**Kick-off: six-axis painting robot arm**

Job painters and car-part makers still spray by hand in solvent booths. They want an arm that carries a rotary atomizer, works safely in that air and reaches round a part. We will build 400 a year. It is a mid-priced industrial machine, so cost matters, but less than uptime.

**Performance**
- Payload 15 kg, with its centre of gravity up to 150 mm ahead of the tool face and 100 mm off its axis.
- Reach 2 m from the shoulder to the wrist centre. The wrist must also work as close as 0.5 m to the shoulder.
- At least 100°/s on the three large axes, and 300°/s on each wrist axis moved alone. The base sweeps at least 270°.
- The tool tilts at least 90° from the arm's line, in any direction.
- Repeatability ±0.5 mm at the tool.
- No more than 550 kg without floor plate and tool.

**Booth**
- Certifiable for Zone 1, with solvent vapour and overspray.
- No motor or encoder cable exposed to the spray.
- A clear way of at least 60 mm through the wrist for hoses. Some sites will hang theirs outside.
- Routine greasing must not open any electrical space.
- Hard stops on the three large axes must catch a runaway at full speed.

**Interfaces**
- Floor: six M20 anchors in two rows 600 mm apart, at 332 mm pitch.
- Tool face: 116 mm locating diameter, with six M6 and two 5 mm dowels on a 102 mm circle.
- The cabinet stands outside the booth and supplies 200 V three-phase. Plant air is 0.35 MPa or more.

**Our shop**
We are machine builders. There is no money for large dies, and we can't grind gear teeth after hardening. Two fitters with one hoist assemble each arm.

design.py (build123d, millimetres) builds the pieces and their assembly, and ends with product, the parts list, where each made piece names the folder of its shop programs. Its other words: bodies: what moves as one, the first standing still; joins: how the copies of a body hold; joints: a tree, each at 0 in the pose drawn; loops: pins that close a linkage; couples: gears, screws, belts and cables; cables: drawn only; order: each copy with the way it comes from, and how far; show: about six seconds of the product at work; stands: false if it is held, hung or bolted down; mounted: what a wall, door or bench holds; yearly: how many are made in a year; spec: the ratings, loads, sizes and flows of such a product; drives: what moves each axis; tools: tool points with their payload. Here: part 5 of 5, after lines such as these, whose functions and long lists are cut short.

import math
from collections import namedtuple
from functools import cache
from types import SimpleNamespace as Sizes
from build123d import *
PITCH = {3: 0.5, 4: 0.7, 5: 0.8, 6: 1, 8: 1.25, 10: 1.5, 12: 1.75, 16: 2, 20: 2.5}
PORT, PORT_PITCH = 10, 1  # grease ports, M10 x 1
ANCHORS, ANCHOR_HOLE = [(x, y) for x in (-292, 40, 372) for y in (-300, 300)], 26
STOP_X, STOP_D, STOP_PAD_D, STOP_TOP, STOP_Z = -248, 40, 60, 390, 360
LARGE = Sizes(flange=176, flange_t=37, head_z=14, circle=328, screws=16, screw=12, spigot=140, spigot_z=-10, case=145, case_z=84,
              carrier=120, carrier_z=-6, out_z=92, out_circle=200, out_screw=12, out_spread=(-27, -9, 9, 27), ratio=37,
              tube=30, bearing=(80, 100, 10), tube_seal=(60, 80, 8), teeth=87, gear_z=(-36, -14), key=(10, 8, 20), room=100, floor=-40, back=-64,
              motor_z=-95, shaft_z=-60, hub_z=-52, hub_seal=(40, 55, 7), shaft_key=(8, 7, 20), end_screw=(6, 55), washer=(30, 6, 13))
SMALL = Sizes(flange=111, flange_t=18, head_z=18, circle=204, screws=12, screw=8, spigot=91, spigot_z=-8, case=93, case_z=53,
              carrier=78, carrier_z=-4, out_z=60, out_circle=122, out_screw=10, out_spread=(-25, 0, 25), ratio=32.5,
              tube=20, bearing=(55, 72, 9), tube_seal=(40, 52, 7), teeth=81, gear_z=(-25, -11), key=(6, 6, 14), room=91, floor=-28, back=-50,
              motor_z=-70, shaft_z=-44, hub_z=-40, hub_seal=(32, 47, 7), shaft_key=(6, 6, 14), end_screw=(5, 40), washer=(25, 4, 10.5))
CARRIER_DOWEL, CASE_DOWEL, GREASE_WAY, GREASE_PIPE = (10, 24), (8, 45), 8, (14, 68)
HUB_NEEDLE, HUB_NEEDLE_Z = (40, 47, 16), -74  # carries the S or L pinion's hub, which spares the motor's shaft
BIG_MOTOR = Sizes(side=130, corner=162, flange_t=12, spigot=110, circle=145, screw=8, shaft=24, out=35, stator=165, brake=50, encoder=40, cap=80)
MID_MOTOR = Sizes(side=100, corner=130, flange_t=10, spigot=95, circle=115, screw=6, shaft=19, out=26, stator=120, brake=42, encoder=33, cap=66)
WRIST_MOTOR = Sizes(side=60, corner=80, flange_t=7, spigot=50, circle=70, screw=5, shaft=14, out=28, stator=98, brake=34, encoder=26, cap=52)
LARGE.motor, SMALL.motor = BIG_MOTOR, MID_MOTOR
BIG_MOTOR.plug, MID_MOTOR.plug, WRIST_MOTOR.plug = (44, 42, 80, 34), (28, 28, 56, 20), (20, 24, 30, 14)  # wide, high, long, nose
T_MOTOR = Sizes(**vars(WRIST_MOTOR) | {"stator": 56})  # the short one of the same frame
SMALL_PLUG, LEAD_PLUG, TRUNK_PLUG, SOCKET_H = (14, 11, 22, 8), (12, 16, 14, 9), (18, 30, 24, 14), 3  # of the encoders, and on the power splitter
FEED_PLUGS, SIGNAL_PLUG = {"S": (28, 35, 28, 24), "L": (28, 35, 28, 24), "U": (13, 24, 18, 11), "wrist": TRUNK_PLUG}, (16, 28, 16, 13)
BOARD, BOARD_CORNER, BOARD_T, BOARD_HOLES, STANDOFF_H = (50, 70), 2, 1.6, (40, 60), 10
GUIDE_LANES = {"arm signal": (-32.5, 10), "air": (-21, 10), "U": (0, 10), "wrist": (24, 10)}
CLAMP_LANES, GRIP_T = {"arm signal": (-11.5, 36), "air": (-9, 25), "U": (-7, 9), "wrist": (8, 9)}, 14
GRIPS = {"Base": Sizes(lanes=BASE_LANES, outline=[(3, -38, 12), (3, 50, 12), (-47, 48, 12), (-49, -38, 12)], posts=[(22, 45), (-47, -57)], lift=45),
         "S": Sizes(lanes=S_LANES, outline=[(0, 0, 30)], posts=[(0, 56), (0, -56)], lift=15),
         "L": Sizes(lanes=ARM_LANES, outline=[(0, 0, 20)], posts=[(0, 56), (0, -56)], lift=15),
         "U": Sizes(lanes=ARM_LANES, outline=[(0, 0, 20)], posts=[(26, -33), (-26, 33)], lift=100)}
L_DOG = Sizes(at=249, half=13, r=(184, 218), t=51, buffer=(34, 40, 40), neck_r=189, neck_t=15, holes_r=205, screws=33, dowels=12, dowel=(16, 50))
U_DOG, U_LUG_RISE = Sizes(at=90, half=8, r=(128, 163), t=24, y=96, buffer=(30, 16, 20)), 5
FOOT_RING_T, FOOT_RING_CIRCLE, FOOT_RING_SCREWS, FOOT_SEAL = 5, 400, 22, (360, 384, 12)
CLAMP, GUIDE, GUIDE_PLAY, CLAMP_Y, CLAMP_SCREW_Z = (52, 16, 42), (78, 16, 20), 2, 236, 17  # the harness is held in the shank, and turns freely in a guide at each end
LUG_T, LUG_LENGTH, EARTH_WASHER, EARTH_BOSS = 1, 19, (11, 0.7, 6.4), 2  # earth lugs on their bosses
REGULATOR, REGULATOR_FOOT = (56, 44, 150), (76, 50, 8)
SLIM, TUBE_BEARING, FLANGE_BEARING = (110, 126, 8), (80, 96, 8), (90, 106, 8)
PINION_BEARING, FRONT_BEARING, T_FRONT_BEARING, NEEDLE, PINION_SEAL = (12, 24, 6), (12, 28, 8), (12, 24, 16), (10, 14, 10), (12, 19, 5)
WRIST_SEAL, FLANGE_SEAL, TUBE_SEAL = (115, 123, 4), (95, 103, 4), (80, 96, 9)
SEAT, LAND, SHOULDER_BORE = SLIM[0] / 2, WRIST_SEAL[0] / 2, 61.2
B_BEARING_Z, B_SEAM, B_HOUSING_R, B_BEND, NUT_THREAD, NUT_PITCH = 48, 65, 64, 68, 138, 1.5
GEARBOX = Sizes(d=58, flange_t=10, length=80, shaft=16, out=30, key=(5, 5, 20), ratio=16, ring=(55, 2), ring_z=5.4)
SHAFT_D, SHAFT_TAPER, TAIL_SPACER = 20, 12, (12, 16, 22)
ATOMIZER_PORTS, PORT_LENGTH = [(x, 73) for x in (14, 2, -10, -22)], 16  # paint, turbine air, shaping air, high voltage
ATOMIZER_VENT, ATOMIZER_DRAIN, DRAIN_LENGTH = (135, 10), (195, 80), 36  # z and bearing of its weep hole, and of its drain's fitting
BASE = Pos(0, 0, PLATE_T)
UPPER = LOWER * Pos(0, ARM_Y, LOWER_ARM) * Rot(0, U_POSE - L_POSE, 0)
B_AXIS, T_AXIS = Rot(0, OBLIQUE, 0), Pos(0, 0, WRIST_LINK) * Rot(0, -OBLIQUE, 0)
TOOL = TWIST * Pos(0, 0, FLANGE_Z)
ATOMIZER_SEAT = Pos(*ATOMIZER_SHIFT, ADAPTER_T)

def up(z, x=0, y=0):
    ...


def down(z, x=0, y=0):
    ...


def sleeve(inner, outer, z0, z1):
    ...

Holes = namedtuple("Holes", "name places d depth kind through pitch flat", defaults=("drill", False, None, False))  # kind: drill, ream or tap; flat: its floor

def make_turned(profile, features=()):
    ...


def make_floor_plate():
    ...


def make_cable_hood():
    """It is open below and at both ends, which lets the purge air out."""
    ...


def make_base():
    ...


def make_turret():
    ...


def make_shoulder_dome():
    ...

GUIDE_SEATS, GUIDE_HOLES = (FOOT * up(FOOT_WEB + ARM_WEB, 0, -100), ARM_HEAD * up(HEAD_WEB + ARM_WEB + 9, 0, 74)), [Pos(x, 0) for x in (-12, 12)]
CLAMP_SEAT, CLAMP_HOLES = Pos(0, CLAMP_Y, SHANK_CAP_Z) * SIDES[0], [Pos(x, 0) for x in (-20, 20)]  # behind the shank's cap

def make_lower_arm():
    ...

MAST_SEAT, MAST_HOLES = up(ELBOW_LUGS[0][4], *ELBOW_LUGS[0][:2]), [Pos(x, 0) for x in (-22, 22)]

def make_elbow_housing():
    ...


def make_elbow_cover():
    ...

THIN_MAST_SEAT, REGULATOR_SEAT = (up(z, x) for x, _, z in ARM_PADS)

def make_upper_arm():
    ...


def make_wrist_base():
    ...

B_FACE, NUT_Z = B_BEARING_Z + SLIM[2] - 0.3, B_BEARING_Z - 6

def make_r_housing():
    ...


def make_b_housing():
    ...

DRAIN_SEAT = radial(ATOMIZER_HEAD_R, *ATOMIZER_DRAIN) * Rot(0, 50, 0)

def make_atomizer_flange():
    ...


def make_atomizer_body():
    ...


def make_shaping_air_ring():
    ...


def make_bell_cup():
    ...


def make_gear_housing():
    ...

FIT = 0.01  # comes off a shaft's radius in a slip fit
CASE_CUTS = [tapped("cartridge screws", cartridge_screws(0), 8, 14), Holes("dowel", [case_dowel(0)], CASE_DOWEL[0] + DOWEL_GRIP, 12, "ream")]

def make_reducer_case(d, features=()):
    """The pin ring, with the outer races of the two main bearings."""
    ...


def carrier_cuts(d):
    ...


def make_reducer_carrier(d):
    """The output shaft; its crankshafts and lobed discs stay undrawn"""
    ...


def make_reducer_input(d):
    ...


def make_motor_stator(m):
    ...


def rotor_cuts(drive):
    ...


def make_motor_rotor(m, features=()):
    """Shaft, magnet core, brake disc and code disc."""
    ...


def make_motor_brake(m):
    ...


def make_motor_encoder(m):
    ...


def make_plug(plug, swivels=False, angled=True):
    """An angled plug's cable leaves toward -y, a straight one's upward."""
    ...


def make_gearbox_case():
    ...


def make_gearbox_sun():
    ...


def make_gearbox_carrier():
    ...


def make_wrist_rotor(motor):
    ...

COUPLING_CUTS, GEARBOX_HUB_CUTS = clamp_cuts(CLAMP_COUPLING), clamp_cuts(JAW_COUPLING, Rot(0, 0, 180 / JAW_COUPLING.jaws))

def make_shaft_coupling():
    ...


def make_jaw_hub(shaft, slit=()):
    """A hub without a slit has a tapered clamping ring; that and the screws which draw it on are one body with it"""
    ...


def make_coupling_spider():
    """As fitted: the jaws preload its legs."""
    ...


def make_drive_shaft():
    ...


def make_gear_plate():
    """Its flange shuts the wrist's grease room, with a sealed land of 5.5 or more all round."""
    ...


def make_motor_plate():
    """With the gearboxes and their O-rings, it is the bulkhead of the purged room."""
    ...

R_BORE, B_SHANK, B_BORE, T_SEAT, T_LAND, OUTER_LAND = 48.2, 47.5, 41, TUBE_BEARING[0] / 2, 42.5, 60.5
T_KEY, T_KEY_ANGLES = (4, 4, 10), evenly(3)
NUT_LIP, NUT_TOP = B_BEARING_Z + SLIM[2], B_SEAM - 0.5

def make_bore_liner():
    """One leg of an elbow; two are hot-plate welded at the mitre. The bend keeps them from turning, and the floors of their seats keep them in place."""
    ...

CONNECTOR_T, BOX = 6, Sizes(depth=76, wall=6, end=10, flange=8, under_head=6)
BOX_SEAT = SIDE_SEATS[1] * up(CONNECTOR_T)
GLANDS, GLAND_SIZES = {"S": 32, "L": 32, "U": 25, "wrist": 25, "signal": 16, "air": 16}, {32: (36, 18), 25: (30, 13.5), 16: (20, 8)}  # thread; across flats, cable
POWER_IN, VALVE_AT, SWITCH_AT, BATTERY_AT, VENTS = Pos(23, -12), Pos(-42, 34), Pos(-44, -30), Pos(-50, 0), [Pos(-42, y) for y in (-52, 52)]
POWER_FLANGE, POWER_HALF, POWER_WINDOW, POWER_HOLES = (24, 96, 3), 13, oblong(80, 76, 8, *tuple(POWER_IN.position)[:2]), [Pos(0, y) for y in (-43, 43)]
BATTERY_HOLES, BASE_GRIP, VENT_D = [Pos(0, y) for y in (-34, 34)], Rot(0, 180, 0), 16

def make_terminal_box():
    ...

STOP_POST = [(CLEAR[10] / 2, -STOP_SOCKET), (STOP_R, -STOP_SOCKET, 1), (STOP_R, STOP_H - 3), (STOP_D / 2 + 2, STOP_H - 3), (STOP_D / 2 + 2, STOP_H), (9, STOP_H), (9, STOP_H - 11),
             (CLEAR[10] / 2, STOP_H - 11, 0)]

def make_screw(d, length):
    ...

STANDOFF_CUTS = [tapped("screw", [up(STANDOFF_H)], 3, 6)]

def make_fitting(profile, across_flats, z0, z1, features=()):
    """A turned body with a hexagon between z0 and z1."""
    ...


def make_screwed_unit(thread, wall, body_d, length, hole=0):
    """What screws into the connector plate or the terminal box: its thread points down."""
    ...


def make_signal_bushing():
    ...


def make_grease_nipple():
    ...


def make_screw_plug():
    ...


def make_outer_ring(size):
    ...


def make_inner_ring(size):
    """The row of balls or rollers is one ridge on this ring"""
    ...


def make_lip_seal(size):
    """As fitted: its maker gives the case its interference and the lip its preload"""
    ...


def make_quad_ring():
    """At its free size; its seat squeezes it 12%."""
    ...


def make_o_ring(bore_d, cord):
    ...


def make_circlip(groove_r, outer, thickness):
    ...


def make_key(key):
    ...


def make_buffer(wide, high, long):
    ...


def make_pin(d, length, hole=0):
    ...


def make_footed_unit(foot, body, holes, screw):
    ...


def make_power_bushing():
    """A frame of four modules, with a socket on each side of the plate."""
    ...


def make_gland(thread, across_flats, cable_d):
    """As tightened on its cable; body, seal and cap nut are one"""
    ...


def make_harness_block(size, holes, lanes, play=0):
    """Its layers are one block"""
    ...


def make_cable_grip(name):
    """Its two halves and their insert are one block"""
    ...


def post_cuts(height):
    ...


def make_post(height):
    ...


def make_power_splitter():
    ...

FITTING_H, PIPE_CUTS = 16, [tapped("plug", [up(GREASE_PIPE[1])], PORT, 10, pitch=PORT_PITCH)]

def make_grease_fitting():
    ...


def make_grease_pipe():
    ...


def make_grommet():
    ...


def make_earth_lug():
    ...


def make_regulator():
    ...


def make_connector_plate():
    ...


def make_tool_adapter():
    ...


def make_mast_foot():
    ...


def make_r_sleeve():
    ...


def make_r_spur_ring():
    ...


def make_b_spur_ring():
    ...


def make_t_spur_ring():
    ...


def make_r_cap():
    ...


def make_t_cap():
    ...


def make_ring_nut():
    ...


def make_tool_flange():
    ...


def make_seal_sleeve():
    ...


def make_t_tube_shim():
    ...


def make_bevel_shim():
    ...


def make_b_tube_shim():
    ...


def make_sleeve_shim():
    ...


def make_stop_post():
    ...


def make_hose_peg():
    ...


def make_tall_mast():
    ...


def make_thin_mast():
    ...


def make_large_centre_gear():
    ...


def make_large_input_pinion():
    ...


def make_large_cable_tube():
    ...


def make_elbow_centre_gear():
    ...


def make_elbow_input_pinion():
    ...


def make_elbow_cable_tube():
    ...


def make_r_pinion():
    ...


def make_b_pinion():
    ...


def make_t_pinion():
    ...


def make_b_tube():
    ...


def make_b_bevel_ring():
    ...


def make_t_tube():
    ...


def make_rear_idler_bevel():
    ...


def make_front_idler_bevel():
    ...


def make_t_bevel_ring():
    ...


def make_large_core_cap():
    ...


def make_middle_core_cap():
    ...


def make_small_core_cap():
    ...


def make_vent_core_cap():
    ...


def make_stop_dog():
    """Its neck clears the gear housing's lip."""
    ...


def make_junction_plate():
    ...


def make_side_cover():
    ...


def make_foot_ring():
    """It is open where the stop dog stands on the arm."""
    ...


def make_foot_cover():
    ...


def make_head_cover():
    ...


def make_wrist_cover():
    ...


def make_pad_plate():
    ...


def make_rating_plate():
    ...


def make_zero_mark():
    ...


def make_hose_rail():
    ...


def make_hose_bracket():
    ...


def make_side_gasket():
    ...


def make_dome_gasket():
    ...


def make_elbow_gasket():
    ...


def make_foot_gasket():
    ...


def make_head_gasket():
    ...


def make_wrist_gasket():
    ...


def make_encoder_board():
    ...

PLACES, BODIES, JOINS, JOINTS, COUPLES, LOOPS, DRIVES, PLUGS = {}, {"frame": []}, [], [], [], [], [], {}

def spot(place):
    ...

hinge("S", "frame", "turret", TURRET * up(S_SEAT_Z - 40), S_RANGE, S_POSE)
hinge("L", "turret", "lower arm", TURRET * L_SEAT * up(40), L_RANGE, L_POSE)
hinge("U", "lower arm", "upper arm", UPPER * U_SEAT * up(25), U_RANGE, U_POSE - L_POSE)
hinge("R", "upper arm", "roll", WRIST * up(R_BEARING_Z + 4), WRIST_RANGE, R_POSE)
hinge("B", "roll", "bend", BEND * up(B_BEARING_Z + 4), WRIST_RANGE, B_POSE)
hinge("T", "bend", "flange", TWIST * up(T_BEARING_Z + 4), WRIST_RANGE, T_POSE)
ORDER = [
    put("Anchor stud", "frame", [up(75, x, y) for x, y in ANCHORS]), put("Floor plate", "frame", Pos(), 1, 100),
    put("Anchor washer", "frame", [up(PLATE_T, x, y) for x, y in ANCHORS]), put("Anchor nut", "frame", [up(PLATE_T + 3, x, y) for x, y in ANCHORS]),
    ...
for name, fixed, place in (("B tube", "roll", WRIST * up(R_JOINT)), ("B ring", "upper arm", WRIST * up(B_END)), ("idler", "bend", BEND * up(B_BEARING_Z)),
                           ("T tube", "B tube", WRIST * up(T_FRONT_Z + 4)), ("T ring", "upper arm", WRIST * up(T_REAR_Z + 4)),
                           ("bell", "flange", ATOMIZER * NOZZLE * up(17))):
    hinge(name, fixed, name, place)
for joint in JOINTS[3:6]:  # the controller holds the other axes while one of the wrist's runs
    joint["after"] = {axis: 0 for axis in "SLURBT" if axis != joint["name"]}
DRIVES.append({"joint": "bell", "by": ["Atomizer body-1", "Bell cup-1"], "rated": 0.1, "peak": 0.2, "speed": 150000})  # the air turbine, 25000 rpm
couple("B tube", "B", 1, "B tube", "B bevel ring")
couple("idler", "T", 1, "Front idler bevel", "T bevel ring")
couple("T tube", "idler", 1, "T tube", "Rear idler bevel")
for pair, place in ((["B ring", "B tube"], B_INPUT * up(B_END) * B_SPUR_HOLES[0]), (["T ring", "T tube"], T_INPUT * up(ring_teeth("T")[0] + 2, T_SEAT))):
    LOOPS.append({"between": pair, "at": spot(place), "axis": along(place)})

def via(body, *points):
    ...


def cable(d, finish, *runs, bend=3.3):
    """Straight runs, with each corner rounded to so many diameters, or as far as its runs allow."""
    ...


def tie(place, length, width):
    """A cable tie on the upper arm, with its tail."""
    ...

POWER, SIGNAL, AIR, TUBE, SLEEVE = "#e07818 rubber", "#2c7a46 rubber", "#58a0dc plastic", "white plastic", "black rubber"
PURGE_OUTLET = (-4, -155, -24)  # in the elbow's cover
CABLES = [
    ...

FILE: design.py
    # The sleeved bundle of paint, air and high-voltage lines, from the booth's floor to the atomizer's ports. Hung outside the wrist,
    # it allows less than the wrist's full range; its own ties aren't drawn
    cable(46, SLEEVE, via("frame", (640, 1060, -2), (640, 660, -2), (400, 480, -2), (130, 520, -2)), via("turret", (285, 420, 200), (270, 420, 470)),
          via("lower arm", (305, 335, 165), (142, 262, 320), (122, 262, 520), (-60, 300, 760), (-215, 190, 900)),
          via("upper arm", (-290, 170, 90), (-200, 140, 180), (-20, 80, 198), (157, 50, 168), (300, 125, 115), (480, 150, -20), (613, 40, -138), (740, -20, -140), (860, -20, -330),
              (962, -20, -580), (1075, -20, -745), (1235, -20, -700), (1124, -20, -404), (1040, -30, -230)), via("flange", *[ATOMIZER_SEAT * up(-PORT_LENGTH - away, -4, ATOMIZER_PORTS[0][1]) for away in (50, 0)]), bend=6),
    # White air tubes, tied to the two masts, to the regulator; and those that hang under the arm
    *[cable(10, TUBE, via("upper arm", (-262, 165, 10 + k), (-390, -60, 20 + k), (-300, -190, -5 + k), (-150, -195, 15 + k), (-44, -194, 98 + k), (39, -60, 175 + k), (131, -37, 205 + k),
                          (300, -25, 182 + k), (510, -20, 130 + k), (600, 40, 112 + k), (640, 135, 20 + k), (600, 90 + k, -90)), bend=20) for k in (0, 11)],
    cable(4, TUBE, via("upper arm", REGULATOR_SEAT * up(128, -23), (655, 20, 215), (650, 80, 110), (670, 128, 0), (680, 36, -125)), bend=20),
    *[cable(6, TUBE, via("upper arm", *[REGULATOR_SEAT * up(16, x, REGULATOR[1] / 2 + away) for away in (0, 60)], (625 + x, 140, 10), (585 + x, 84 - x, -98 - x)), bend=12)
      for x in (-10, 10)],  # paint from the bundle through the regulator and back
    *[cable(6, TUBE, via("upper arm", (x, y, z), (x - 10, 60, low + 80), (x + 110, 40, low - 10), (760, 10, low), (815, -15, -275)), bend=25)
      for x, y, z, low in ((500, 130, -60, -320), (560, 85, -110, -275))],
    cable(8, SLEEVE, via("upper arm", (700, 30, -116), (780, 40, -92), (812, 40, -151), (883, 40, -252)), bend=5),  # a spare line, capped
    cable(8, TUBE, via("upper arm", (742, -50, -140), (789, -50, -259), (871, -50, -417), (945, -48, -540)), bend=25),
    cable(8, TUBE, via("flange", *[ATOMIZER_SEAT * DRAIN_SEAT * up(DRAIN_LENGTH + away) for away in (0, 70)]), via("upper arm", (1172, -65, -230), (1160, -35, -440)), bend=25),  # the drain
    tie(MAST_SEAT * up(66, 0, -7) * Rot(0, 45, 0), 38, 42), tie(THIN_MAST_SEAT * up(26, 0, -8) * Rot(0, -45, 0), 36, 36),
    tie(REGULATOR_SEAT * up(31), REGULATOR[0] + 1, REGULATOR[1] + 3)]


# ======== What each piece is
def made(folder, material, finish, **more):
    return {"folder": folder, "material": material, "finish": finish, **more}


def bought(name, finish=None, grams=None, **more):
    return {"bought": name} | ({"finish": finish} if finish else {}) | ({"grams": grams} if grams else {}) | more


def thread(male, d, pitch, place, depth):
    return {"male": male, "d": d, "pitch": pitch, "from": spot(place), "to": spot(place * up(-depth))}


def threads_of(features):
    return [thread(False, f.d, f.pitch, place, f.depth) for f in features if isinstance(f, Holes) and f.kind == "tap" for place in f.places]


def gland_thread(d, length):
    return [thread(True, d, 1.5, Pos(), length)]


def output_seal(d):
    return 2 * d.carrier, 2 * d.carrier + 20, 12


def copies(name, piece):
    return [place * piece for place in PLACES[name]]


BLUE, GREY, CREAM = "#2166bd paint", "#9c9c9a paint", "#ece8dc paint"
IRON, CAST_ALU, ALU, GEAR_STEEL, CASE_STEEL, STAINLESS = "ductile iron", "aluminium A356", "aluminium 6061-T6", "alloy steel 42CrMo4", "case-hardening steel 16MnCr5", "stainless steel 304"
FKM, RACE = {"finish": "black rubber", "material": "rubber FKM"}, {"finish": "ground steel", "material": "bearing steel"}
CLIP = {"finish": "blackened steel", "material": "spring steel", "flexible": True}
LIP_SEAL, BALL_BEARING, ROLLER_BEARING = "rotary shaft seal {} x {} x {}, FKM", "deep groove ball bearing {} x {} x {}", "slim crossed roller bearing {} x {} x {}"
PTFE_SEAL = "spring-loaded rotary lip seal {} x {} x {}, conductive carbon-filled PTFE"  # bears the solvents, and leads static charge across its joint
REDUCERS = {"Large": "hollow two-stage cycloidal reducer 37:1 with main bearings, 1960 N m", "Elbow": "hollow two-stage cycloidal reducer 32.5:1 with main bearings, 600 N m",
            "Wrist": "sealed planetary gearbox 16:1, size 60, 44 N m, 3 arcmin of backlash"}
MOTORS = {size: f"AC servo motor 200 V {rating}, 3000 rpm rated and 5000 top, with 24 V spring brake of {brake} N m and absolute encoder"
          for size, rating, brake in (("Large", "4 kW 12.6 N m", 20), ("Elbow", "1.5 kW 4.9 N m", 7.8), ("Wrist", "600 W 1.9 N m", 1.9), ("T", "200 W 0.64 N m", 0.64))}
BELL = "electrostatic rotary bell atomizer with air turbine motor, head at 60 degrees"
JAW_HUB = "{} hub of a backlash-free jaw coupling, size 24, bore {}, holds 65 N m or more"
SCREW_FINISH = {"M16x50": "blackened steel", "M12x55": BLUE, "M6x16": BLUE, "M5x12": BLUE, "M8x40": BLUE,  # painted with the links
                "M10x90": BLUE, "M10x60": BLUE, "M4x8": BLUE, "M4x12": "zinc steel", "M6x12": "zinc steel", "M6x20": "zinc steel", "M10x16": "zinc steel"}
PIECES = {
    "Floor plate": made("floor_plate", "mild steel S235", "#cdc3b4 paint"),
    "Base": made("base", IRON, BLUE),
    "Turret": made("turret", IRON, BLUE),
    "Gear housing": made("gear_housing", IRON, BLUE),
    "Shoulder dome": made("shoulder_dome", CAST_ALU, BLUE),
    "Lower arm": made("lower_arm", CAST_ALU, BLUE),
    "Elbow housing": made("elbow_housing", CAST_ALU, BLUE),
    "Elbow cover": made("elbow_cover", CAST_ALU, BLUE),
    "Upper arm": made("upper_arm", CAST_ALU, BLUE),
    "Wrist base": made("wrist_base", CAST_ALU, GREY),
    "R housing": made("r_housing", CAST_ALU, GREY, threads=[thread(True, NUT_THREAD, NUT_PITCH, B_AXIS * up(B_FACE), B_FACE - NUT_Z - 2.5)]),
    "B housing": made("b_housing", CAST_ALU, GREY),
    "Motor plate": made("motor_plate", ALU, BLUE),
    "Gear plate": made("gear_plate", ALU, BLUE),
    "Connector plate": made("connector_plate", ALU, "aluminium"),
    "Tool adapter": made("tool_adapter", ALU, "nickel"),
    "Mast foot": made("mast_foot", ALU, CREAM),
    "Drive shaft": made("drive_shaft", GEAR_STEEL, "steel"),
    "R sleeve": made("r_sleeve", GEAR_STEEL, GREY),
    "R spur ring": made("r_spur_ring", CASE_STEEL, "steel"),
    "B spur ring": made("b_spur_ring", CASE_STEEL, "steel"),
    "T spur ring": made("t_spur_ring", GEAR_STEEL, "steel"),
    "R cap": made("r_cap", ALU, GREY),
    "T cap": made("t_cap", ALU, "nickel"),
    "Ring nut": made("ring_nut", "steel C45", GREY, threads=[thread(False, NUT_THREAD, NUT_PITCH, down(NUT_Z), NUT_LIP - 3 - NUT_Z)]),
    "Tool flange": made("tool_flange", STAINLESS, "chrome"),
    "Seal sleeve": made("seal_sleeve", GEAR_STEEL, "steel"),
    "Bore liner": made("bore_liner", "acetal (POM)", "black plastic"),
    "T tube shim": made("t_tube_shim", STAINLESS, "stainless steel"),
    "Bevel shim": made("bevel_shim", STAINLESS, "stainless steel"),
    "B tube shim": made("b_tube_shim", STAINLESS, "stainless steel"),
    "Sleeve shim": made("sleeve_shim", STAINLESS, "stainless steel"),
    "Stop post": made("stop_post", GEAR_STEEL, BLUE),
    "Hose peg": made("hose_peg", ALU, "white paint"),
    "Tall mast": made("tall_mast", ALU, CREAM),
    "Thin mast": made("thin_mast", ALU, CREAM),
    "Large centre gear": made("large_centre_gear", GEAR_STEEL, "steel"),
    "Large input pinion": made("large_input_pinion", CASE_STEEL, "steel"),
    "Large cable tube": made("large_cable_tube", "steel C45", "steel"),
    "Elbow centre gear": made("elbow_centre_gear", GEAR_STEEL, "steel"),
    "Elbow input pinion": made("elbow_input_pinion", GEAR_STEEL, "steel"),
    "Elbow cable tube": made("elbow_cable_tube", "steel C45", "steel"),
    "R pinion": made("r_pinion", CASE_STEEL, "steel"),
    "B pinion": made("b_pinion", CASE_STEEL, "steel"),
    "T pinion": made("t_pinion", CASE_STEEL, "steel"),
    "B tube": made("b_tube", GEAR_STEEL, "steel"),
    "B bevel ring": made("b_bevel_ring", GEAR_STEEL, "steel"),
    "T tube": made("t_tube", GEAR_STEEL, "steel"),
    "Rear idler bevel": made("rear_idler_bevel", GEAR_STEEL, "steel"),
    "Front idler bevel": made("front_idler_bevel", GEAR_STEEL, "steel"),
    "T bevel ring": made("t_bevel_ring", GEAR_STEEL, "steel"),
    "Large core cap": made("large_core_cap", ALU, BLUE),
    "Middle core cap": made("middle_core_cap", ALU, BLUE),
    "Small core cap": made("small_core_cap", ALU, BLUE),
    "Vent core cap": made("vent_core_cap", ALU, BLUE),
    "Stop dog": made("stop_dog", "structural steel S355", BLUE),
    "Junction plate": made("junction_plate", ALU, "aluminium"),
    "Side cover": made("side_cover", STAINLESS, "stainless steel"),
    "Foot ring": made("foot_ring", "mild steel S235", BLUE),
    "Foot cover": made("foot_cover", "mild steel S235", BLUE),
    "Head cover": made("head_cover", "mild steel S235", BLUE),
    "Wrist cover": made("wrist_cover", STAINLESS, "stainless steel"),
    "Rating plate": made("rating_plate", STAINLESS, "stainless steel"),
    "Zero mark": made("zero_mark", STAINLESS, "stainless steel"),
    "Hose rail": made("hose_rail", "mild steel S235", CREAM),
    "Hose bracket": made("hose_bracket", "mild steel S235", "#f2c81a paint"),
    "Side gasket": made("side_gasket", "rubber FKM", "black rubber"),
    "Dome gasket": made("dome_gasket", "rubber FKM", "black rubber"),
    "Elbow gasket": made("elbow_gasket", "rubber FKM", "black rubber"),
    "Foot gasket": made("foot_gasket", "rubber FKM", "black rubber"),
    "Head gasket": made("head_gasket", "rubber FKM", "black rubber"),
    "Wrist gasket": made("wrist_gasket", "rubber FKM", "black rubber"),
    "Encoder board": made("encoder_board", "FR4", "green plastic"),
    "Terminal box": made("terminal_box", CAST_ALU, BLUE),
    "Pad plate": made("pad_plate", STAINLESS, "stainless steel"),
    "Cable hood": made("cable_hood", STAINLESS, "stainless steel"),
    "Large reducer case": bought(REDUCERS["Large"], BLUE, 18500, threads=threads_of(CASE_CUTS)),
    "Large reducer carrier": bought(REDUCERS["Large"], "steel", 27500, threads=threads_of(carrier_cuts(LARGE))),
    "Large reducer input": bought(REDUCERS["Large"], "steel", 1000),
    "Large output seal": bought(LIP_SEAL.format(*output_seal(LARGE)) + ", made to size", **FKM),
    "Large tube seal": bought(LIP_SEAL.format(*LARGE.tube_seal), **FKM),
    "Large pinion seal": bought(LIP_SEAL.format(*LARGE.hub_seal), **FKM),
    "Large O-ring": bought(f"ORING {2 * LARGE.spigot - 5}x3", **FKM),
    "Elbow reducer case": bought(REDUCERS["Elbow"], "steel", 5500),
    "Elbow reducer carrier": bought(REDUCERS["Elbow"], "steel", 8600, threads=threads_of(carrier_cuts(SMALL))),
    "Elbow reducer input": bought(REDUCERS["Elbow"], "steel", 450),
    "Elbow output seal": bought(LIP_SEAL.format(*output_seal(SMALL)) + ", made to size", **FKM),
    "Elbow tube seal": bought(LIP_SEAL.format(*SMALL.tube_seal), **FKM),
    "Elbow pinion seal": bought(LIP_SEAL.format(*SMALL.hub_seal), **FKM),
    "Elbow O-ring": bought(f"ORING {2 * SMALL.spigot - 5}x3", **FKM),
    "Large motor stator": bought(MOTORS["Large"], "black paint", 9800),
    "Large motor rotor": bought(MOTORS["Large"], "steel", 5200, threads=threads_of(rotor_cuts(LARGE))),
    "Large motor brake": bought(MOTORS["Large"], "dark grey paint", 2400),
    "Large motor encoder": bought(MOTORS["Large"], "#a82420 plastic", 400),
    "Elbow motor stator": bought(MOTORS["Elbow"], "black paint", 3200),
    "Elbow motor rotor": bought(MOTORS["Elbow"], "steel", 1900, threads=threads_of(rotor_cuts(SMALL))),
    "Elbow motor brake": bought(MOTORS["Elbow"], "dark grey paint", 900),
    "Elbow motor encoder": bought(MOTORS["Elbow"], "#a82420 plastic", 250),
    "Wrist motor stator": bought(MOTORS["Wrist"], "black paint", 1150),
    "Wrist motor rotor": bought(MOTORS["Wrist"], "steel", 600),
    "Wrist motor brake": bought(MOTORS["Wrist"], "dark grey paint", 350),
    "Wrist motor encoder": bought(MOTORS["Wrist"], "#a82420 plastic", 100),
    "T motor stator": bought(MOTORS["T"], "black paint", 600),
    "T motor rotor": bought(MOTORS["T"], "steel", 350),
    "T motor brake": bought(MOTORS["T"], "dark grey paint", 350),
    "T motor encoder": bought(MOTORS["T"], "#a82420 plastic", 100),
    "Wrist reducer case": bought(REDUCERS["Wrist"], "steel", 650),
    "Wrist reducer sun": bought(REDUCERS["Wrist"], "steel", 80),
    "Wrist reducer carrier": bought(REDUCERS["Wrist"], "steel", 370),
    "Gearbox hub": bought(JAW_HUB.format("slit clamping", GEARBOX.shaft), "aluminium", 160, threads=threads_of(GEARBOX_HUB_CUTS)),
    "Shaft hub": bought(JAW_HUB.format("clamping ring", SHAFT_D), "aluminium", 150),
    "Coupling spider": bought("preloaded spider of a backlash-free jaw coupling, size 24, 64 Shore D, 75 N m", "green plastic", 18),
    "Shaft coupling": bought("rigid one-piece clamp coupling 12 x 12, 29 x 45, steel, 100 N m", "blackened steel", material="steel", threads=threads_of(COUPLING_CUTS)),
    "Tail spacer": bought("ground bearing sleeve IR {} x {} x {}".format(*TAIL_SPACER), **RACE),
    "Large centre bearing outer ring": bought(BALL_BEARING.format(*LARGE.bearing), **RACE),
    "Large centre bearing inner ring": bought(BALL_BEARING.format(*LARGE.bearing), **RACE),
    "Elbow centre bearing outer ring": bought(BALL_BEARING.format(*SMALL.bearing), **RACE),
    "Elbow centre bearing inner ring": bought(BALL_BEARING.format(*SMALL.bearing), **RACE),
    "Housing bearing outer ring": bought(ROLLER_BEARING.format(*SLIM), **RACE),
    "Housing bearing inner ring": bought(ROLLER_BEARING.format(*SLIM), **RACE),
    "Tube bearing outer ring": bought(ROLLER_BEARING.format(*TUBE_BEARING), **RACE),
    "Tube bearing inner ring": bought(ROLLER_BEARING.format(*TUBE_BEARING), **RACE),
    "Flange bearing outer ring": bought(ROLLER_BEARING.format(*FLANGE_BEARING), **RACE),
    "Flange bearing inner ring": bought(ROLLER_BEARING.format(*FLANGE_BEARING), **RACE),
    "Pinion bearing outer ring": bought(BALL_BEARING.format(*PINION_BEARING) + ", sealed, 6901-2RS", **RACE),
    "Pinion bearing inner ring": bought(BALL_BEARING.format(*PINION_BEARING) + ", sealed, 6901-2RS", **RACE),
    "Front pinion bearing outer ring": bought(BALL_BEARING.format(*FRONT_BEARING) + ", sealed, 6001-2RS", **RACE),
    "Front pinion bearing inner ring": bought(BALL_BEARING.format(*FRONT_BEARING) + ", sealed, 6001-2RS", **RACE),
    "T pinion bearing outer ring": bought("needle roller and angular contact ball bearing NKIA 5901, 12 x 24 x 16", **RACE),
    "T pinion bearing inner ring": bought("needle roller and angular contact ball bearing NKIA 5901, 12 x 24 x 16", **RACE),
    "Needle bearing": bought("drawn cup needle bearing HK1010, 10 x 14 x 10", **RACE),
    "Hub needle bearing": bought("drawn cup needle bearing HK4016, 40 x 47 x 16", **RACE),
    "Foot seal": bought(LIP_SEAL.format(*FOOT_SEAL) + ", made to size", **FKM),
    "Wrist seal": bought(PTFE_SEAL.format(*WRIST_SEAL), "black plastic", material="PTFE"),
    "Flange seal": bought(PTFE_SEAL.format(*FLANGE_SEAL), "black plastic", material="PTFE"),
    "T tube seal": bought(LIP_SEAL.format(*TUBE_SEAL), **FKM),
    "Wrist pinion seal": bought(LIP_SEAL.format(*PINION_SEAL), **FKM),
    "Liner seal": bought("rotary quad ring seal AS568-150, 72.69 x 2.62, FKM", **FKM),
    "Gearbox O-ring": bought("ORING {}x{}".format(*GEARBOX.ring), **FKM),
    "Snap ring 110": bought("light shaft circlip 110 x 2, groove 107.4", **CLIP),
    "Snap ring 80": bought("light shaft circlip 80 x 2, groove 77.4", **CLIP),
    "Key 10x8x20": bought("parallel key DIN 6885 A 10 x 8 x 20", "steel", material="steel C45"),
    "Key 8x7x20": bought("parallel key DIN 6885 A 8 x 7 x 20", "steel", material="steel C45"),
    "Key 6x6x14": bought("parallel key DIN 6885 A 6 x 6 x 14", "steel", material="steel C45"),
    "Key 5x5x20": bought("parallel key DIN 6885 A 5 x 5 x 20", "steel", material="steel C45"),
    "Key 4x4x10": bought("parallel key DIN 6885 A 4 x 4 x 10", "steel", material="steel C45"),
    "Dowel 16x50": bought("ISO2338 16x50"),
    "Dowel 10x24": bought("ISO2338 10x24"),
    "Dowel 8x45": bought("ISO2338 8x45"),
    "Dowel 6x30": bought("ISO2338 6x30"),
    "Dowel 5x12": bought("ISO2338 5x12"),
    "Dowel 4x16": bought("ISO2338 4x16"),
    "Dowel 4x8": bought("ISO2338 4x8"),
    "Power plug": bought("angled motor plug M40, 3 phases, earth and brake, 630 V 75 A", "nickel", 380),
    "Elbow power plug": bought("angled motor plug M23, 3 phases, earth and brake, 630 V 30 A", "nickel", 130),
    "Wrist power plug": bought("angled motor plug M15, 3 phases, earth and brake, 630 V 14 A", "#e07818 plastic", 30),
    "Small plug": bought("angled keyed encoder plug, 6 poles, 30 V 2 A", "black plastic", 12),
    "Trunk plug": bought("keyed latching plug, 18 poles, 400 V 12 A", "#e07818 plastic", 20),
    "Feed plug": bought("keyed latching plug without hood, 3 phases and earth 70 A, brake pair, 500 V, with coding pin", "#e07818 plastic", 70),
    "Elbow feed plug": bought("keyed latching plug, 6 poles, 600 V 23 A", "#e07818 plastic", 12),
    "Signal plug": bought("keyed latching plug, 19 poles, 60 V 2 A", "black plastic", 12),
    "Lead plug": bought("keyed latching plug, 6 poles, 400 V 12 A, with coding pin", "#e07818 plastic", 8),
    "Power splitter": bought("plug-in distributor, 18 poles to 3 x 6, 400 V 12 A", "grey plastic", 60),
    "Harness clamp": bought("stacked strain relief clamp for cables of 7 to 14, polyamide with steel sleeves", "black plastic", 35),
    "Harness guide": bought("two-part cable guide block, bores of 9 to 15.5, polyamide with steel sleeves", "black plastic", 25),
    **{f"{name} cable grip": bought(f"split strain relief clamp with rubber insert for {len(grip.lanes)} cables, polyamide with steel sleeves", "black plastic", 40) for name, grip in GRIPS.items()},
    **{f"Post {height}": bought(f"hexagon spacer M5 x {height}, male and female", "zinc steel", material="steel", threads=[thread(True, 5, PITCH[5], Pos(), 8), *threads_of(post_cuts(height))])
       for height in (15, 45, 100, 120)},
    "Earth lug": bought("crimp ring terminal M6, bare, 4-6 mm2", "tin", 2, material="copper, tinned"),
    "Toothed washer": bought("serrated lock washer DIN 6798 A 6.4", "zinc steel", material="spring steel"),
    "Standoff": bought("hexagon standoff M3 x 10, male and female", "brass", 2, threads=[thread(True, 3, 0.5, Pos(), 6), *threads_of(STANDOFF_CUTS)]),
    "Battery": bought("encoder back-up battery 3.6 V, primary, in its holder with fuse and lead", "black plastic", 35),
    "Power bushing": bought("modular panel feed-through, sockets on both sides: 2 x (4 poles 70 A and brake pair), 6 poles 23 A, 18 poles 12 A, 500 V", "grey plastic", 220),
    "Signal bushing": bought("panel feed-through M20 x 1.5 with a 19-pole signal socket on both sides", "nickel", 50, threads=gland_thread(20, POWER_HALF)),
    "Air inlet": bought("bulkhead push-in union M12 x 1.5 for 8 mm tube", "nickel", 25, threads=gland_thread(12, POWER_HALF)),
    **{f"Gland M{d}": bought(f"cable gland M{d} x 1.5, Ex eb IIC, IP68, for cables of {span}", "nickel", grams, threads=gland_thread(d, BOX.end))
       for d, span, grams in ((32, "14 to 21", 110), (25, "10 to 17", 70), (16, "5 to 9", 30))},
    "Master valve": bought("air-piloted purge outlet valve with spark arrester, M20 x 1.5", "aluminium", 160, threads=gland_thread(20, BOX.end)),
    "Pressure switch": bought("differential pressure switch, Ex ia IIC, 2 contacts, 0.02 MPa, M12 x 1.5", "black plastic", 90, threads=gland_thread(12, BOX.end)),
    "Grease nipple": bought("cone-head lubricator M10 x 1", "brass", 6, threads=[thread(True, PORT, PORT_PITCH, Pos(), 5.5)]),
    "Grease fitting": bought("straight fitting M10 x 1 taper for 6 mm grease hose", "brass", 12, threads=[thread(True, PORT, PORT_PITCH, Pos(), 7)]),
    "Grease pipe": bought("lubrication extension piece M10 x 1, male and female, 68 long", "brass", 80, threads=[thread(True, PORT, PORT_PITCH, Pos(), 8), *threads_of(PIPE_CUTS)]),
    "Grommet": bought("push-in sealing grommet 14 x 20 for a 6 mm wall", **FKM),
    "Screw plug": bought("screw plug DIN 906 M10x1", "zinc steel", 4, threads=[thread(True, PORT, PORT_PITCH, Pos(), 8)]),
    "Stop pad": bought("polyurethane buffer tube 60 x 40, 90 Shore A", "#1a4e94 plastic", material="rubber"),
    "Buffer": bought("polyurethane buffer {} x {} x {}, 95 Shore A".format(*U_DOG.buffer), "black rubber", material="rubber"),
    "Large buffer": bought("polyurethane buffer {} x {} x {}, 95 Shore A".format(*L_DOG.buffer), "black rubber", material="rubber"),
    "Anchor stud": bought("ROD M20x75"),
    "Mast stud": bought("ROD M8x25"),
    "Anchor nut": bought("ISO4032 M20"),
    "Anchor washer": bought("ISO7089 M20"),
    "Base washer": bought("ISO7089 M16", "blackened steel"),
    "Heavy washer M12": bought("heavy washer DIN 7349 13 x 30 x 6, hardened", "blackened steel", material="steel C45"),
    "Heavy washer M10": bought("heavy washer DIN 7349 10.5 x 25 x 4, hardened", "blackened steel", material="steel C45"),
    "Paint regulator": bought("air-operated paint pressure regulator", "white plastic", 700),
    "Atomizer flange": bought(BELL, "nickel", 850),
    "Atomizer body": bought(BELL, "white plastic", 4600),
    "Shaping air ring": bought(BELL, "stainless steel", 450),
    "Bell cup": bought(BELL, "chrome", 40),
    **{name: bought("ISO4762 " + name[6:], SCREW_FINISH.get(name[6:])) for name in PLACES if name.startswith("Screw M")}}

if __name__ == "__main__":
    assembly = Compound(children=[
        *copies("Floor plate", make_floor_plate()),  # Floor plate
        *copies("Base", make_base()),  # Base
        *copies("Turret", make_turret()),  # Turret
        *copies("Gear housing", make_gear_housing()),  # Gear housing
        *copies("Shoulder dome", make_shoulder_dome()),  # Shoulder dome
        *copies("Lower arm", make_lower_arm()),  # Lower arm
        *copies("Elbow housing", make_elbow_housing()),  # Elbow housing
        *copies("Elbow cover", make_elbow_cover()),  # Elbow cover
        *copies("Upper arm", make_upper_arm()),  # Upper arm
        *copies("Wrist base", make_wrist_base()),  # Wrist base
        *copies("R housing", make_r_housing()),  # R housing
        *copies("B housing", make_b_housing()),  # B housing
        *copies("Motor plate", make_motor_plate()),  # Motor plate
        *copies("Gear plate", make_gear_plate()),  # Gear plate
        *copies("Connector plate", make_connector_plate()),  # Connector plate
        *copies("Tool adapter", make_tool_adapter()),  # Tool adapter
        *copies("Mast foot", make_mast_foot()),  # Mast foot
        *copies("Drive shaft", make_drive_shaft()),  # Drive shaft
        *copies("R sleeve", make_r_sleeve()),  # R sleeve
        *copies("R spur ring", make_r_spur_ring()),  # R spur ring
        *copies("B spur ring", make_b_spur_ring()),  # B spur ring
        *copies("T spur ring", make_t_spur_ring()),  # T spur ring
        *copies("R cap", make_r_cap()),  # R cap
        *copies("T cap", make_t_cap()),  # T cap
        *copies("Ring nut", make_ring_nut()),  # Ring nut
        *copies("Tool flange", make_tool_flange()),  # Tool flange
        *copies("Seal sleeve", make_seal_sleeve()),  # Seal sleeve
        *copies("Bore liner", make_bore_liner()),  # Bore liner
        *copies("T tube shim", make_t_tube_shim()),  # T tube shim
        *copies("Bevel shim", make_bevel_shim()),  # Bevel shim
        *copies("B tube shim", make_b_tube_shim()),  # B tube shim
        *copies("Sleeve shim", make_sleeve_shim()),  # Sleeve shim
        *copies("Stop post", make_stop_post()),  # Stop post
        *copies("Hose peg", make_hose_peg()),  # Hose peg
        *copies("Tall mast", make_tall_mast()),  # Tall mast
        *copies("Thin mast", make_thin_mast()),  # Thin mast
        *copies("Large centre gear", make_large_centre_gear()),  # Large centre gear
        *copies("Large input pinion", make_large_input_pinion()),  # Large input pinion
        *copies("Large cable tube", make_large_cable_tube()),  # Large cable tube
        *copies("Elbow centre gear", make_elbow_centre_gear()),  # Elbow centre gear
        *copies("Elbow input pinion", make_elbow_input_pinion()),  # Elbow input pinion
        *copies("Elbow cable tube", make_elbow_cable_tube()),  # Elbow cable tube
        *copies("R pinion", make_r_pinion()),  # R pinion
        *copies("B pinion", make_b_pinion()),  # B pinion
        *copies("T pinion", make_t_pinion()),  # T pinion
        *copies("B tube", make_b_tube()),  # B tube
        *copies("B bevel ring", make_b_bevel_ring()),  # B bevel ring
        *copies("T tube", make_t_tube()),  # T tube
        *copies("Rear idler bevel", make_rear_idler_bevel()),  # Rear idler bevel
        *copies("Front idler bevel", make_front_idler_bevel()),  # Front idler bevel
        *copies("T bevel ring", make_t_bevel_ring()),  # T bevel ring
        *copies("Large core cap", make_large_core_cap()),  # Large core cap
        *copies("Middle core cap", make_middle_core_cap()),  # Middle core cap
        *copies("Small core cap", make_small_core_cap()),  # Small core cap
        *copies("Vent core cap", make_vent_core_cap()),  # Vent core cap
        *copies("Stop dog", make_stop_dog()),  # Stop dog
        *copies("Junction plate", make_junction_plate()),  # Junction plate
        *copies("Side cover", make_side_cover()),  # Side cover
        *copies("Foot ring", make_foot_ring()),  # Foot ring
        *copies("Foot cover", make_foot_cover()),  # Foot cover
        *copies("Head cover", make_head_cover()),  # Head cover
        *copies("Wrist cover", make_wrist_cover()),  # Wrist cover
        *copies("Rating plate", make_rating_plate()),  # Rating plate
        *copies("Zero mark", make_zero_mark()),  # Zero mark
        *copies("Hose rail", make_hose_rail()),  # Hose rail
        *copies("Hose bracket", make_hose_bracket()),  # Hose bracket
        *copies("Side gasket", make_side_gasket()),  # Side gasket
        *copies("Dome gasket", make_dome_gasket()),  # Dome gasket
        *copies("Elbow gasket", make_elbow_gasket()),  # Elbow gasket
        *copies("Foot gasket", make_foot_gasket()),  # Foot gasket
        *copies("Head gasket", make_head_gasket()),  # Head gasket
        *copies("Wrist gasket", make_wrist_gasket()),  # Wrist gasket
        *copies("Encoder board", make_encoder_board()),  # Encoder board
        *copies("Terminal box", make_terminal_box()),  # Terminal box
        *copies("Pad plate", make_pad_plate()),  # Pad plate
        *copies("Cable hood", make_cable_hood()),  # Cable hood
        *copies("Large reducer case", make_reducer_case(LARGE, CASE_CUTS)),  # Large reducer case
        *copies("Large reducer carrier", make_reducer_carrier(LARGE)),  # Large reducer carrier
        *copies("Large reducer input", make_reducer_input(LARGE)),  # Large reducer input
        *copies("Large output seal", make_lip_seal(output_seal(LARGE))),  # Large output seal
        *copies("Large tube seal", make_lip_seal(LARGE.tube_seal)),  # Large tube seal
        *copies("Large pinion seal", make_lip_seal(LARGE.hub_seal)),  # Large pinion seal
        *copies("Large O-ring", make_o_ring(2 * LARGE.spigot - 5, 3)),  # Large O-ring
        *copies("Elbow reducer case", make_reducer_case(SMALL)),  # Elbow reducer case
        *copies("Elbow reducer carrier", make_reducer_carrier(SMALL)),  # Elbow reducer carrier
        *copies("Elbow reducer input", make_reducer_input(SMALL)),  # Elbow reducer input
        *copies("Elbow output seal", make_lip_seal(output_seal(SMALL))),  # Elbow output seal
        *copies("Elbow tube seal", make_lip_seal(SMALL.tube_seal)),  # Elbow tube seal
        *copies("Elbow pinion seal", make_lip_seal(SMALL.hub_seal)),  # Elbow pinion seal
        *copies("Elbow O-ring", make_o_ring(2 * SMALL.spigot - 5, 3)),  # Elbow O-ring
        *copies("Large motor stator", make_motor_stator(BIG_MOTOR)),  # Large motor stator
        *copies("Large motor rotor", make_motor_rotor(BIG_MOTOR, rotor_cuts(LARGE))),  # Large motor rotor
        *copies("Large motor brake", make_motor_brake(BIG_MOTOR)),  # Large motor brake
        *copies("Large motor encoder", make_motor_encoder(BIG_MOTOR)),  # Large motor encoder
        *copies("Elbow motor stator", make_motor_stator(MID_MOTOR)),  # Elbow motor stator
        *copies("Elbow motor rotor", make_motor_rotor(MID_MOTOR, rotor_cuts(SMALL))),  # Elbow motor rotor
        *copies("Elbow motor brake", make_motor_brake(MID_MOTOR)),  # Elbow motor brake
        *copies("Elbow motor encoder", make_motor_encoder(MID_MOTOR)),  # Elbow motor encoder
        *copies("Wrist motor stator", make_motor_stator(WRIST_MOTOR)),  # Wrist motor stator
        *copies("Wrist motor rotor", make_wrist_rotor(WRIST_MOTOR)),  # Wrist motor rotor
        *copies("Wrist motor brake", make_motor_brake(WRIST_MOTOR)),  # Wrist motor brake
        *copies("Wrist motor encoder", make_motor_encoder(WRIST_MOTOR)),  # Wrist motor encoder
        *copies("T motor stator", make_motor_stator(T_MOTOR)),  # T motor stator
        *copies("T motor rotor", make_wrist_rotor(T_MOTOR)),  # T motor rotor
        *copies("T motor brake", make_motor_brake(T_MOTOR)),  # T motor brake
        *copies("T motor encoder", make_motor_encoder(T_MOTOR)),  # T motor encoder
        *copies("Wrist reducer case", make_gearbox_case()),  # Wrist reducer case
        *copies("Wrist reducer sun", make_gearbox_sun()),  # Wrist reducer sun
        *copies("Wrist reducer carrier", make_gearbox_carrier()),  # Wrist reducer carrier
        *copies("Gearbox hub", make_jaw_hub(GEARBOX.shaft, GEARBOX_HUB_CUTS)),  # Gearbox hub
        *copies("Shaft hub", make_jaw_hub(SHAFT_D)),  # Shaft hub
        *copies("Coupling spider", make_coupling_spider()),  # Coupling spider
        *copies("Shaft coupling", make_shaft_coupling()),  # Shaft coupling
        *copies("Tail spacer", make_pin(*TAIL_SPACER[1:], TAIL_SPACER[0])),  # Tail spacer
        *copies("Large centre bearing outer ring", make_outer_ring(LARGE.bearing)),  # Large centre bearing outer ring
        *copies("Large centre bearing inner ring", make_inner_ring(LARGE.bearing)),  # Large centre bearing inner ring

        *copies("Elbow centre bearing outer ring", make_outer_ring(SMALL.bearing)),  # Elbow centre bearing outer ring
        *copies("Elbow centre bearing inner ring", make_inner_ring(SMALL.bearing)),  # Elbow centre bearing inner ring
        *copies("Housing bearing outer ring", make_outer_ring(SLIM)),  # Housing bearing outer ring
        *copies("Housing bearing inner ring", make_inner_ring(SLIM)),  # Housing bearing inner ring
        *copies("Tube bearing outer ring", make_outer_ring(TUBE_BEARING)),  # Tube bearing outer ring
        *copies("Tube bearing inner ring", make_inner_ring(TUBE_BEARING)),  # Tube bearing inner ring
        *copies("Flange bearing outer ring", make_outer_ring(FLANGE_BEARING)),  # Flange bearing outer ring
        *copies("Flange bearing inner ring", make_inner_ring(FLANGE_BEARING)),  # Flange bearing inner ring
        *copies("Pinion bearing outer ring", make_outer_ring(PINION_BEARING)),  # Pinion bearing outer ring
        *copies("Pinion bearing inner ring", make_inner_ring(PINION_BEARING)),  # Pinion bearing inner ring
        *copies("Front pinion bearing outer ring", make_outer_ring(FRONT_BEARING)),  # Front pinion bearing outer ring
        *copies("Front pinion bearing inner ring", make_inner_ring(FRONT_BEARING)),  # Front pinion bearing inner ring
        *copies("T pinion bearing outer ring", make_outer_ring(T_FRONT_BEARING)),  # T pinion bearing outer ring
        *copies("T pinion bearing inner ring", make_inner_ring(T_FRONT_BEARING)),  # T pinion bearing inner ring
        *copies("Needle bearing", make_turned(sleeve(NEEDLE[0] / 2, NEEDLE[1] / 2, 0, NEEDLE[2]))),  # Needle bearing
        *copies("Hub needle bearing", make_turned(sleeve(HUB_NEEDLE[0] / 2 + FIT, HUB_NEEDLE[1] / 2, 0, HUB_NEEDLE[2]))),  # Hub needle bearing
        *copies("Foot seal", make_lip_seal(FOOT_SEAL)),  # Foot seal
        *copies("Wrist seal", make_lip_seal(WRIST_SEAL)),  # Wrist seal
        *copies("Flange seal", make_lip_seal(FLANGE_SEAL)),  # Flange seal
        *copies("T tube seal", make_lip_seal(TUBE_SEAL)),  # T tube seal
        *copies("Wrist pinion seal", make_lip_seal(PINION_SEAL)),  # Wrist pinion seal
        *copies("Liner seal", make_quad_ring()),  # Liner seal
        *copies("Gearbox O-ring", make_o_ring(*GEARBOX.ring)),  # Gearbox O-ring
        *copies("Snap ring 110", make_circlip(SEAT - 1.3, LAND, 2)),  # Snap ring 110
        *copies("Snap ring 80", make_circlip(T_SEAT - 1.3, T_LAND, 2)),  # Snap ring 80
        *copies("Key 10x8x20", make_key(LARGE.key)),  # Key 10x8x20
        *copies("Key 8x7x20", make_key(LARGE.shaft_key)),  # Key 8x7x20
        *copies("Key 6x6x14", make_key(SMALL.key)),  # Key 6x6x14
        *copies("Key 5x5x20", make_key(GEARBOX.key)),  # Key 5x5x20
        *copies("Key 4x4x10", make_key(T_KEY)),  # Key 4x4x10
        *copies("Dowel 16x50", make_pin(*L_DOG.dowel)),  # Dowel 16x50
        *copies("Dowel 10x24", make_pin(*CARRIER_DOWEL)),  # Dowel 10x24
        *copies("Dowel 8x45", make_pin(*CASE_DOWEL)),  # Dowel 8x45
        *copies("Dowel 6x30", make_pin(6, 30)),  # Dowel 6x30
        *copies("Dowel 5x12", make_pin(5, 12)),  # Dowel 5x12
        *copies("Dowel 4x16", make_pin(4, 16)),  # Dowel 4x16
        *copies("Dowel 4x8", make_pin(4, 8)),  # Dowel 4x8
        *copies("Power plug", make_plug(BIG_MOTOR.plug, True)),  # Power plug
        *copies("Elbow power plug", make_plug(MID_MOTOR.plug, True)),  # Elbow power plug
        *copies("Wrist power plug", make_plug(WRIST_MOTOR.plug, True)),  # Wrist power plug
        *copies("Small plug", make_plug(SMALL_PLUG)),  # Small plug
        *copies("Trunk plug", make_plug(TRUNK_PLUG, angled=False)),  # Trunk plug
        *copies("Feed plug", make_plug(FEED_PLUGS["S"], angled=False)),  # Feed plug
        *copies("Elbow feed plug", make_plug(FEED_PLUGS["U"], angled=False)),  # Elbow feed plug
        *copies("Signal plug", make_plug(SIGNAL_PLUG, angled=False)),  # Signal plug
        *copies("Lead plug", make_plug(LEAD_PLUG, angled=False)),  # Lead plug
        *copies("Power splitter", make_power_splitter()),  # Power splitter
        *copies("Harness clamp", make_harness_block(CLAMP, CLAMP_HOLES, CLAMP_LANES)),  # Harness clamp
        *copies("Harness guide", make_harness_block(GUIDE, GUIDE_HOLES, GUIDE_LANES, GUIDE_PLAY)),  # Harness guide
        *copies("Base cable grip", make_cable_grip("Base")),  # Base cable grip
        *copies("S cable grip", make_cable_grip("S")),  # S cable grip
        *copies("L cable grip", make_cable_grip("L")),  # L cable grip
        *copies("U cable grip", make_cable_grip("U")),  # U cable grip
        *copies("Post 15", make_post(15)),  # Post 15
        *copies("Post 45", make_post(45)),  # Post 45
        *copies("Post 100", make_post(100)),  # Post 100
        *copies("Post 120", make_post(120)),  # Post 120
        *copies("Earth lug", make_earth_lug()),  # Earth lug
        *copies("Toothed washer", make_pin(*EARTH_WASHER)),  # Toothed washer
        *copies("Standoff", make_fitting([(0, -6), (1.5, -6, 0.3), (1.5, 0), (2.5, 0, 0), (2.5, 2, 0), (0, 2)], 5.5, 0, STANDOFF_H, STANDOFF_CUTS)),  # Standoff
        *copies("Battery", make_footed_unit((20, 76, 1.5), (20, 56, 20), BATTERY_HOLES, 3)),  # Battery
        *copies("Power bushing", make_power_bushing()),  # Power bushing
        *copies("Signal bushing", make_signal_bushing()),  # Signal bushing
        *copies("Air inlet", make_screwed_unit(12, POWER_HALF, 16, 24, 8)),  # Air inlet
        *copies("Gland M32", make_gland(32, *GLAND_SIZES[32])),  # Gland M32
        *copies("Gland M25", make_gland(25, *GLAND_SIZES[25])),  # Gland M25
        *copies("Gland M16", make_gland(16, *GLAND_SIZES[16])),  # Gland M16
        *copies("Master valve", make_screwed_unit(20, BOX.end, 36, 44, 10)),  # Master valve
        *copies("Pressure switch", make_screwed_unit(12, BOX.end, 30, 46)),  # Pressure switch
        *copies("Grease nipple", make_grease_nipple()),  # Grease nipple
        *copies("Grease fitting", make_grease_fitting()),  # Grease fitting
        *copies("Grease pipe", make_grease_pipe()),  # Grease pipe
        *copies("Grommet", make_grommet()),  # Grommet
        *copies("Screw plug", make_screw_plug()),  # Screw plug
        *copies("Stop pad", make_turned(sleeve(STOP_D / 2, STOP_PAD_D / 2, 0, STOP_POST[2][1]))),  # Stop pad
        *copies("Buffer", make_buffer(*U_DOG.buffer)),  # Buffer
        *copies("Large buffer", make_buffer(*L_DOG.buffer)),  # Large buffer
        *copies("Anchor stud", make_turned(sleeve(0, 10, -75, 0))),  # Anchor stud
        *copies("Mast stud", make_turned(sleeve(0, 4, -25, 0))),  # Mast stud
        *copies("Anchor nut", make_fitting(sleeve(10, 14.9, 0, 18), 30, 1, 17)),  # Anchor nut
        *copies("Anchor washer", make_pin(37, 3, 21)),  # Anchor washer
        *copies("Base washer", make_pin(30, 3, 17)),  # Base washer
        *copies("Heavy washer M12", make_pin(*LARGE.washer)),  # Heavy washer M12
        *copies("Heavy washer M10", make_pin(*SMALL.washer)),  # Heavy washer M10
        *copies("Paint regulator", make_regulator()),  # Paint regulator
        *copies("Atomizer flange", make_atomizer_flange()),  # Atomizer flange
        *copies("Atomizer body", make_atomizer_body()),  # Atomizer body
        *copies("Shaping air ring", make_shaping_air_ring()),  # Shaping air ring
        *copies("Bell cup", make_bell_cup()),  # Bell cup
        *copies("Screw M3x6", make_screw(3, 6)),  # Screw M3x6
        *copies("Screw M3x12", make_screw(3, 12)),  # Screw M3x12
        *copies("Screw M3x16", make_screw(3, 16)),  # Screw M3x16
        *copies("Screw M3x30", make_screw(3, 30)),  # Screw M3x30
        *copies("Screw M4x8", make_screw(4, 8)),  # Screw M4x8
        *copies("Screw M4x12", make_screw(4, 12)),  # Screw M4x12
        *copies("Screw M4x16", make_screw(4, 16)),  # Screw M4x16
        *copies("Screw M4x20", make_screw(4, 20)),  # Screw M4x20
        *copies("Screw M4x25", make_screw(4, 25)),  # Screw M4x25
        *copies("Screw M5x12", make_screw(5, 12)),  # Screw M5x12
        *copies("Screw M5x20", make_screw(5, 20)),  # Screw M5x20
        *copies("Screw M5x25", make_screw(5, 25)),  # Screw M5x25
        *copies("Screw M5x30", make_screw(5, 30)),  # Screw M5x30
        *copies("Screw M5x40", make_screw(5, 40)),  # Screw M5x40
        *copies("Screw M6x12", make_screw(6, 12)),  # Screw M6x12
        *copies("Screw M6x16", make_screw(6, 16)),  # Screw M6x16
        *copies("Screw M6x20", make_screw(6, 20)),  # Screw M6x20
        *copies("Screw M6x25", make_screw(6, 25)),  # Screw M6x25
        *copies("Screw M6x55", make_screw(6, 55)),  # Screw M6x55
        *copies("Screw M8x20", make_screw(8, 20)),  # Screw M8x20
        *copies("Screw M8x25", make_screw(8, 25)),  # Screw M8x25
        *copies("Screw M8x35", make_screw(8, 35)),  # Screw M8x35
        *copies("Screw M8x40", make_screw(8, 40)),  # Screw M8x40
        *copies("Screw M10x16", make_screw(10, 16)),  # Screw M10x16
        *copies("Screw M10x40", make_screw(10, 40)),  # Screw M10x40
        *copies("Screw M10x60", make_screw(10, 60)),  # Screw M10x60
        *copies("Screw M10x90", make_screw(10, 90)),  # Screw M10x90
        *copies("Screw M12x45", make_screw(12, 45)),  # Screw M12x45
        *copies("Screw M12x55", make_screw(12, 55)),  # Screw M12x55
        *copies("Screw M16x50", make_screw(16, 50)),  # Screw M16x50
    ])

product = {
    "name": "Six-axis painting robot, 15 kg, 2 m reach",
    "yearly": 400,
    "pieces": PIECES, "bodies": BODIES, "joins": JOINS, "joints": JOINTS, "couples": COUPLES, "loops": LOOPS, "drives": DRIVES, "order": ORDER,
    "tools": [{"on": "Tool flange-1", "at": spot(TOOL), "payload_kg": 15}],
    # Supply rails, all from the controller's cabinet through the glands of the terminal box to the two bushings inside it:
    #   200 V three-phase from one servo drive an axis, rated and at peak torque: S and L 26 and 67 A (10 mm2 cables, 18 across),
    #     U 9 and 23 A (2.5 mm2, 13 across), R and B 4.5 and 7 A each, T 1.6 and 2.3 A (one trunk of 18 x 0.75 mm2, 13.5 across,
    #     to the power splitter, then 6 mm leads).
    #     Plugs and contacts are rated for the peak, no power plug fits an encoder's socket, and each cable has its earth core.
    #   24 V 4 A from the brake relays: one pair in each motor's cable.
    #   5 V 1 A, and a data pair of its own for each encoder: signal trunk to the turret's board (S, L), and on to the elbow's (U, R, B, T);
    #     5 mm leads to the encoders.
    #   3.6 V from the battery in the base, through the boards' diodes, keeps the encoders' turn counts.
    #   The cables through S, L and U are torsion cables for 360 degrees a metre each way; between their clamps they twist 340 at most
    #     in S, 140 in L and 225 in U.
    #   The pressure switch's two contacts go to the purge unit's intrinsically safe input. It, the stop buttons and the booth's doors open the cabinet's two
    #     contactors, which cut the drives and drop the brakes. No plug can be reached without letting the pressure go.
    #   The drives and supplies have their fuses in the cabinet. The small plugs on the boards' sockets aren't drawn
    # Purge air runs in its tube to the elbow, and returns through the cable tubes and links to the master valve. The purge unit outside
    # the booth pilots that valve, and holds 0.4 bar at most once it is shut.
    "cables": CABLES,
    "show": [{"move": dict(zip("SLURBT", pose)) | {"bell": 720 * (k + 1)}, "seconds": 1.2} for k, pose in enumerate((
        (-65, 12, -12, 40, 35, -40), (25, -14, 8, -30, 60, 30), (90, 16, -22, -70, 20, 80), (20, 24, 6, 30, -30, 20), (0, 0, 0, 0, 0, 0)))],
    "stands": False, "mounted": ["Floor plate-1", *[f"Anchor stud-{k + 1}" for k in range(len(ANCHORS))]],
    "spec": {"grams": 485000 + 111500 + 8000,  # the robot, its floor plate with anchors and cable hood, and the atomizer with its fittings
             "flows": [{"of": "air", "bar": 0.4, "in": spot(UPPER * Pos(*PURGE_OUTLET)), "out": spot(BASE * BOX_SEAT * VALVE_AT * up(BOX.depth)), "bore": 8}]},
}
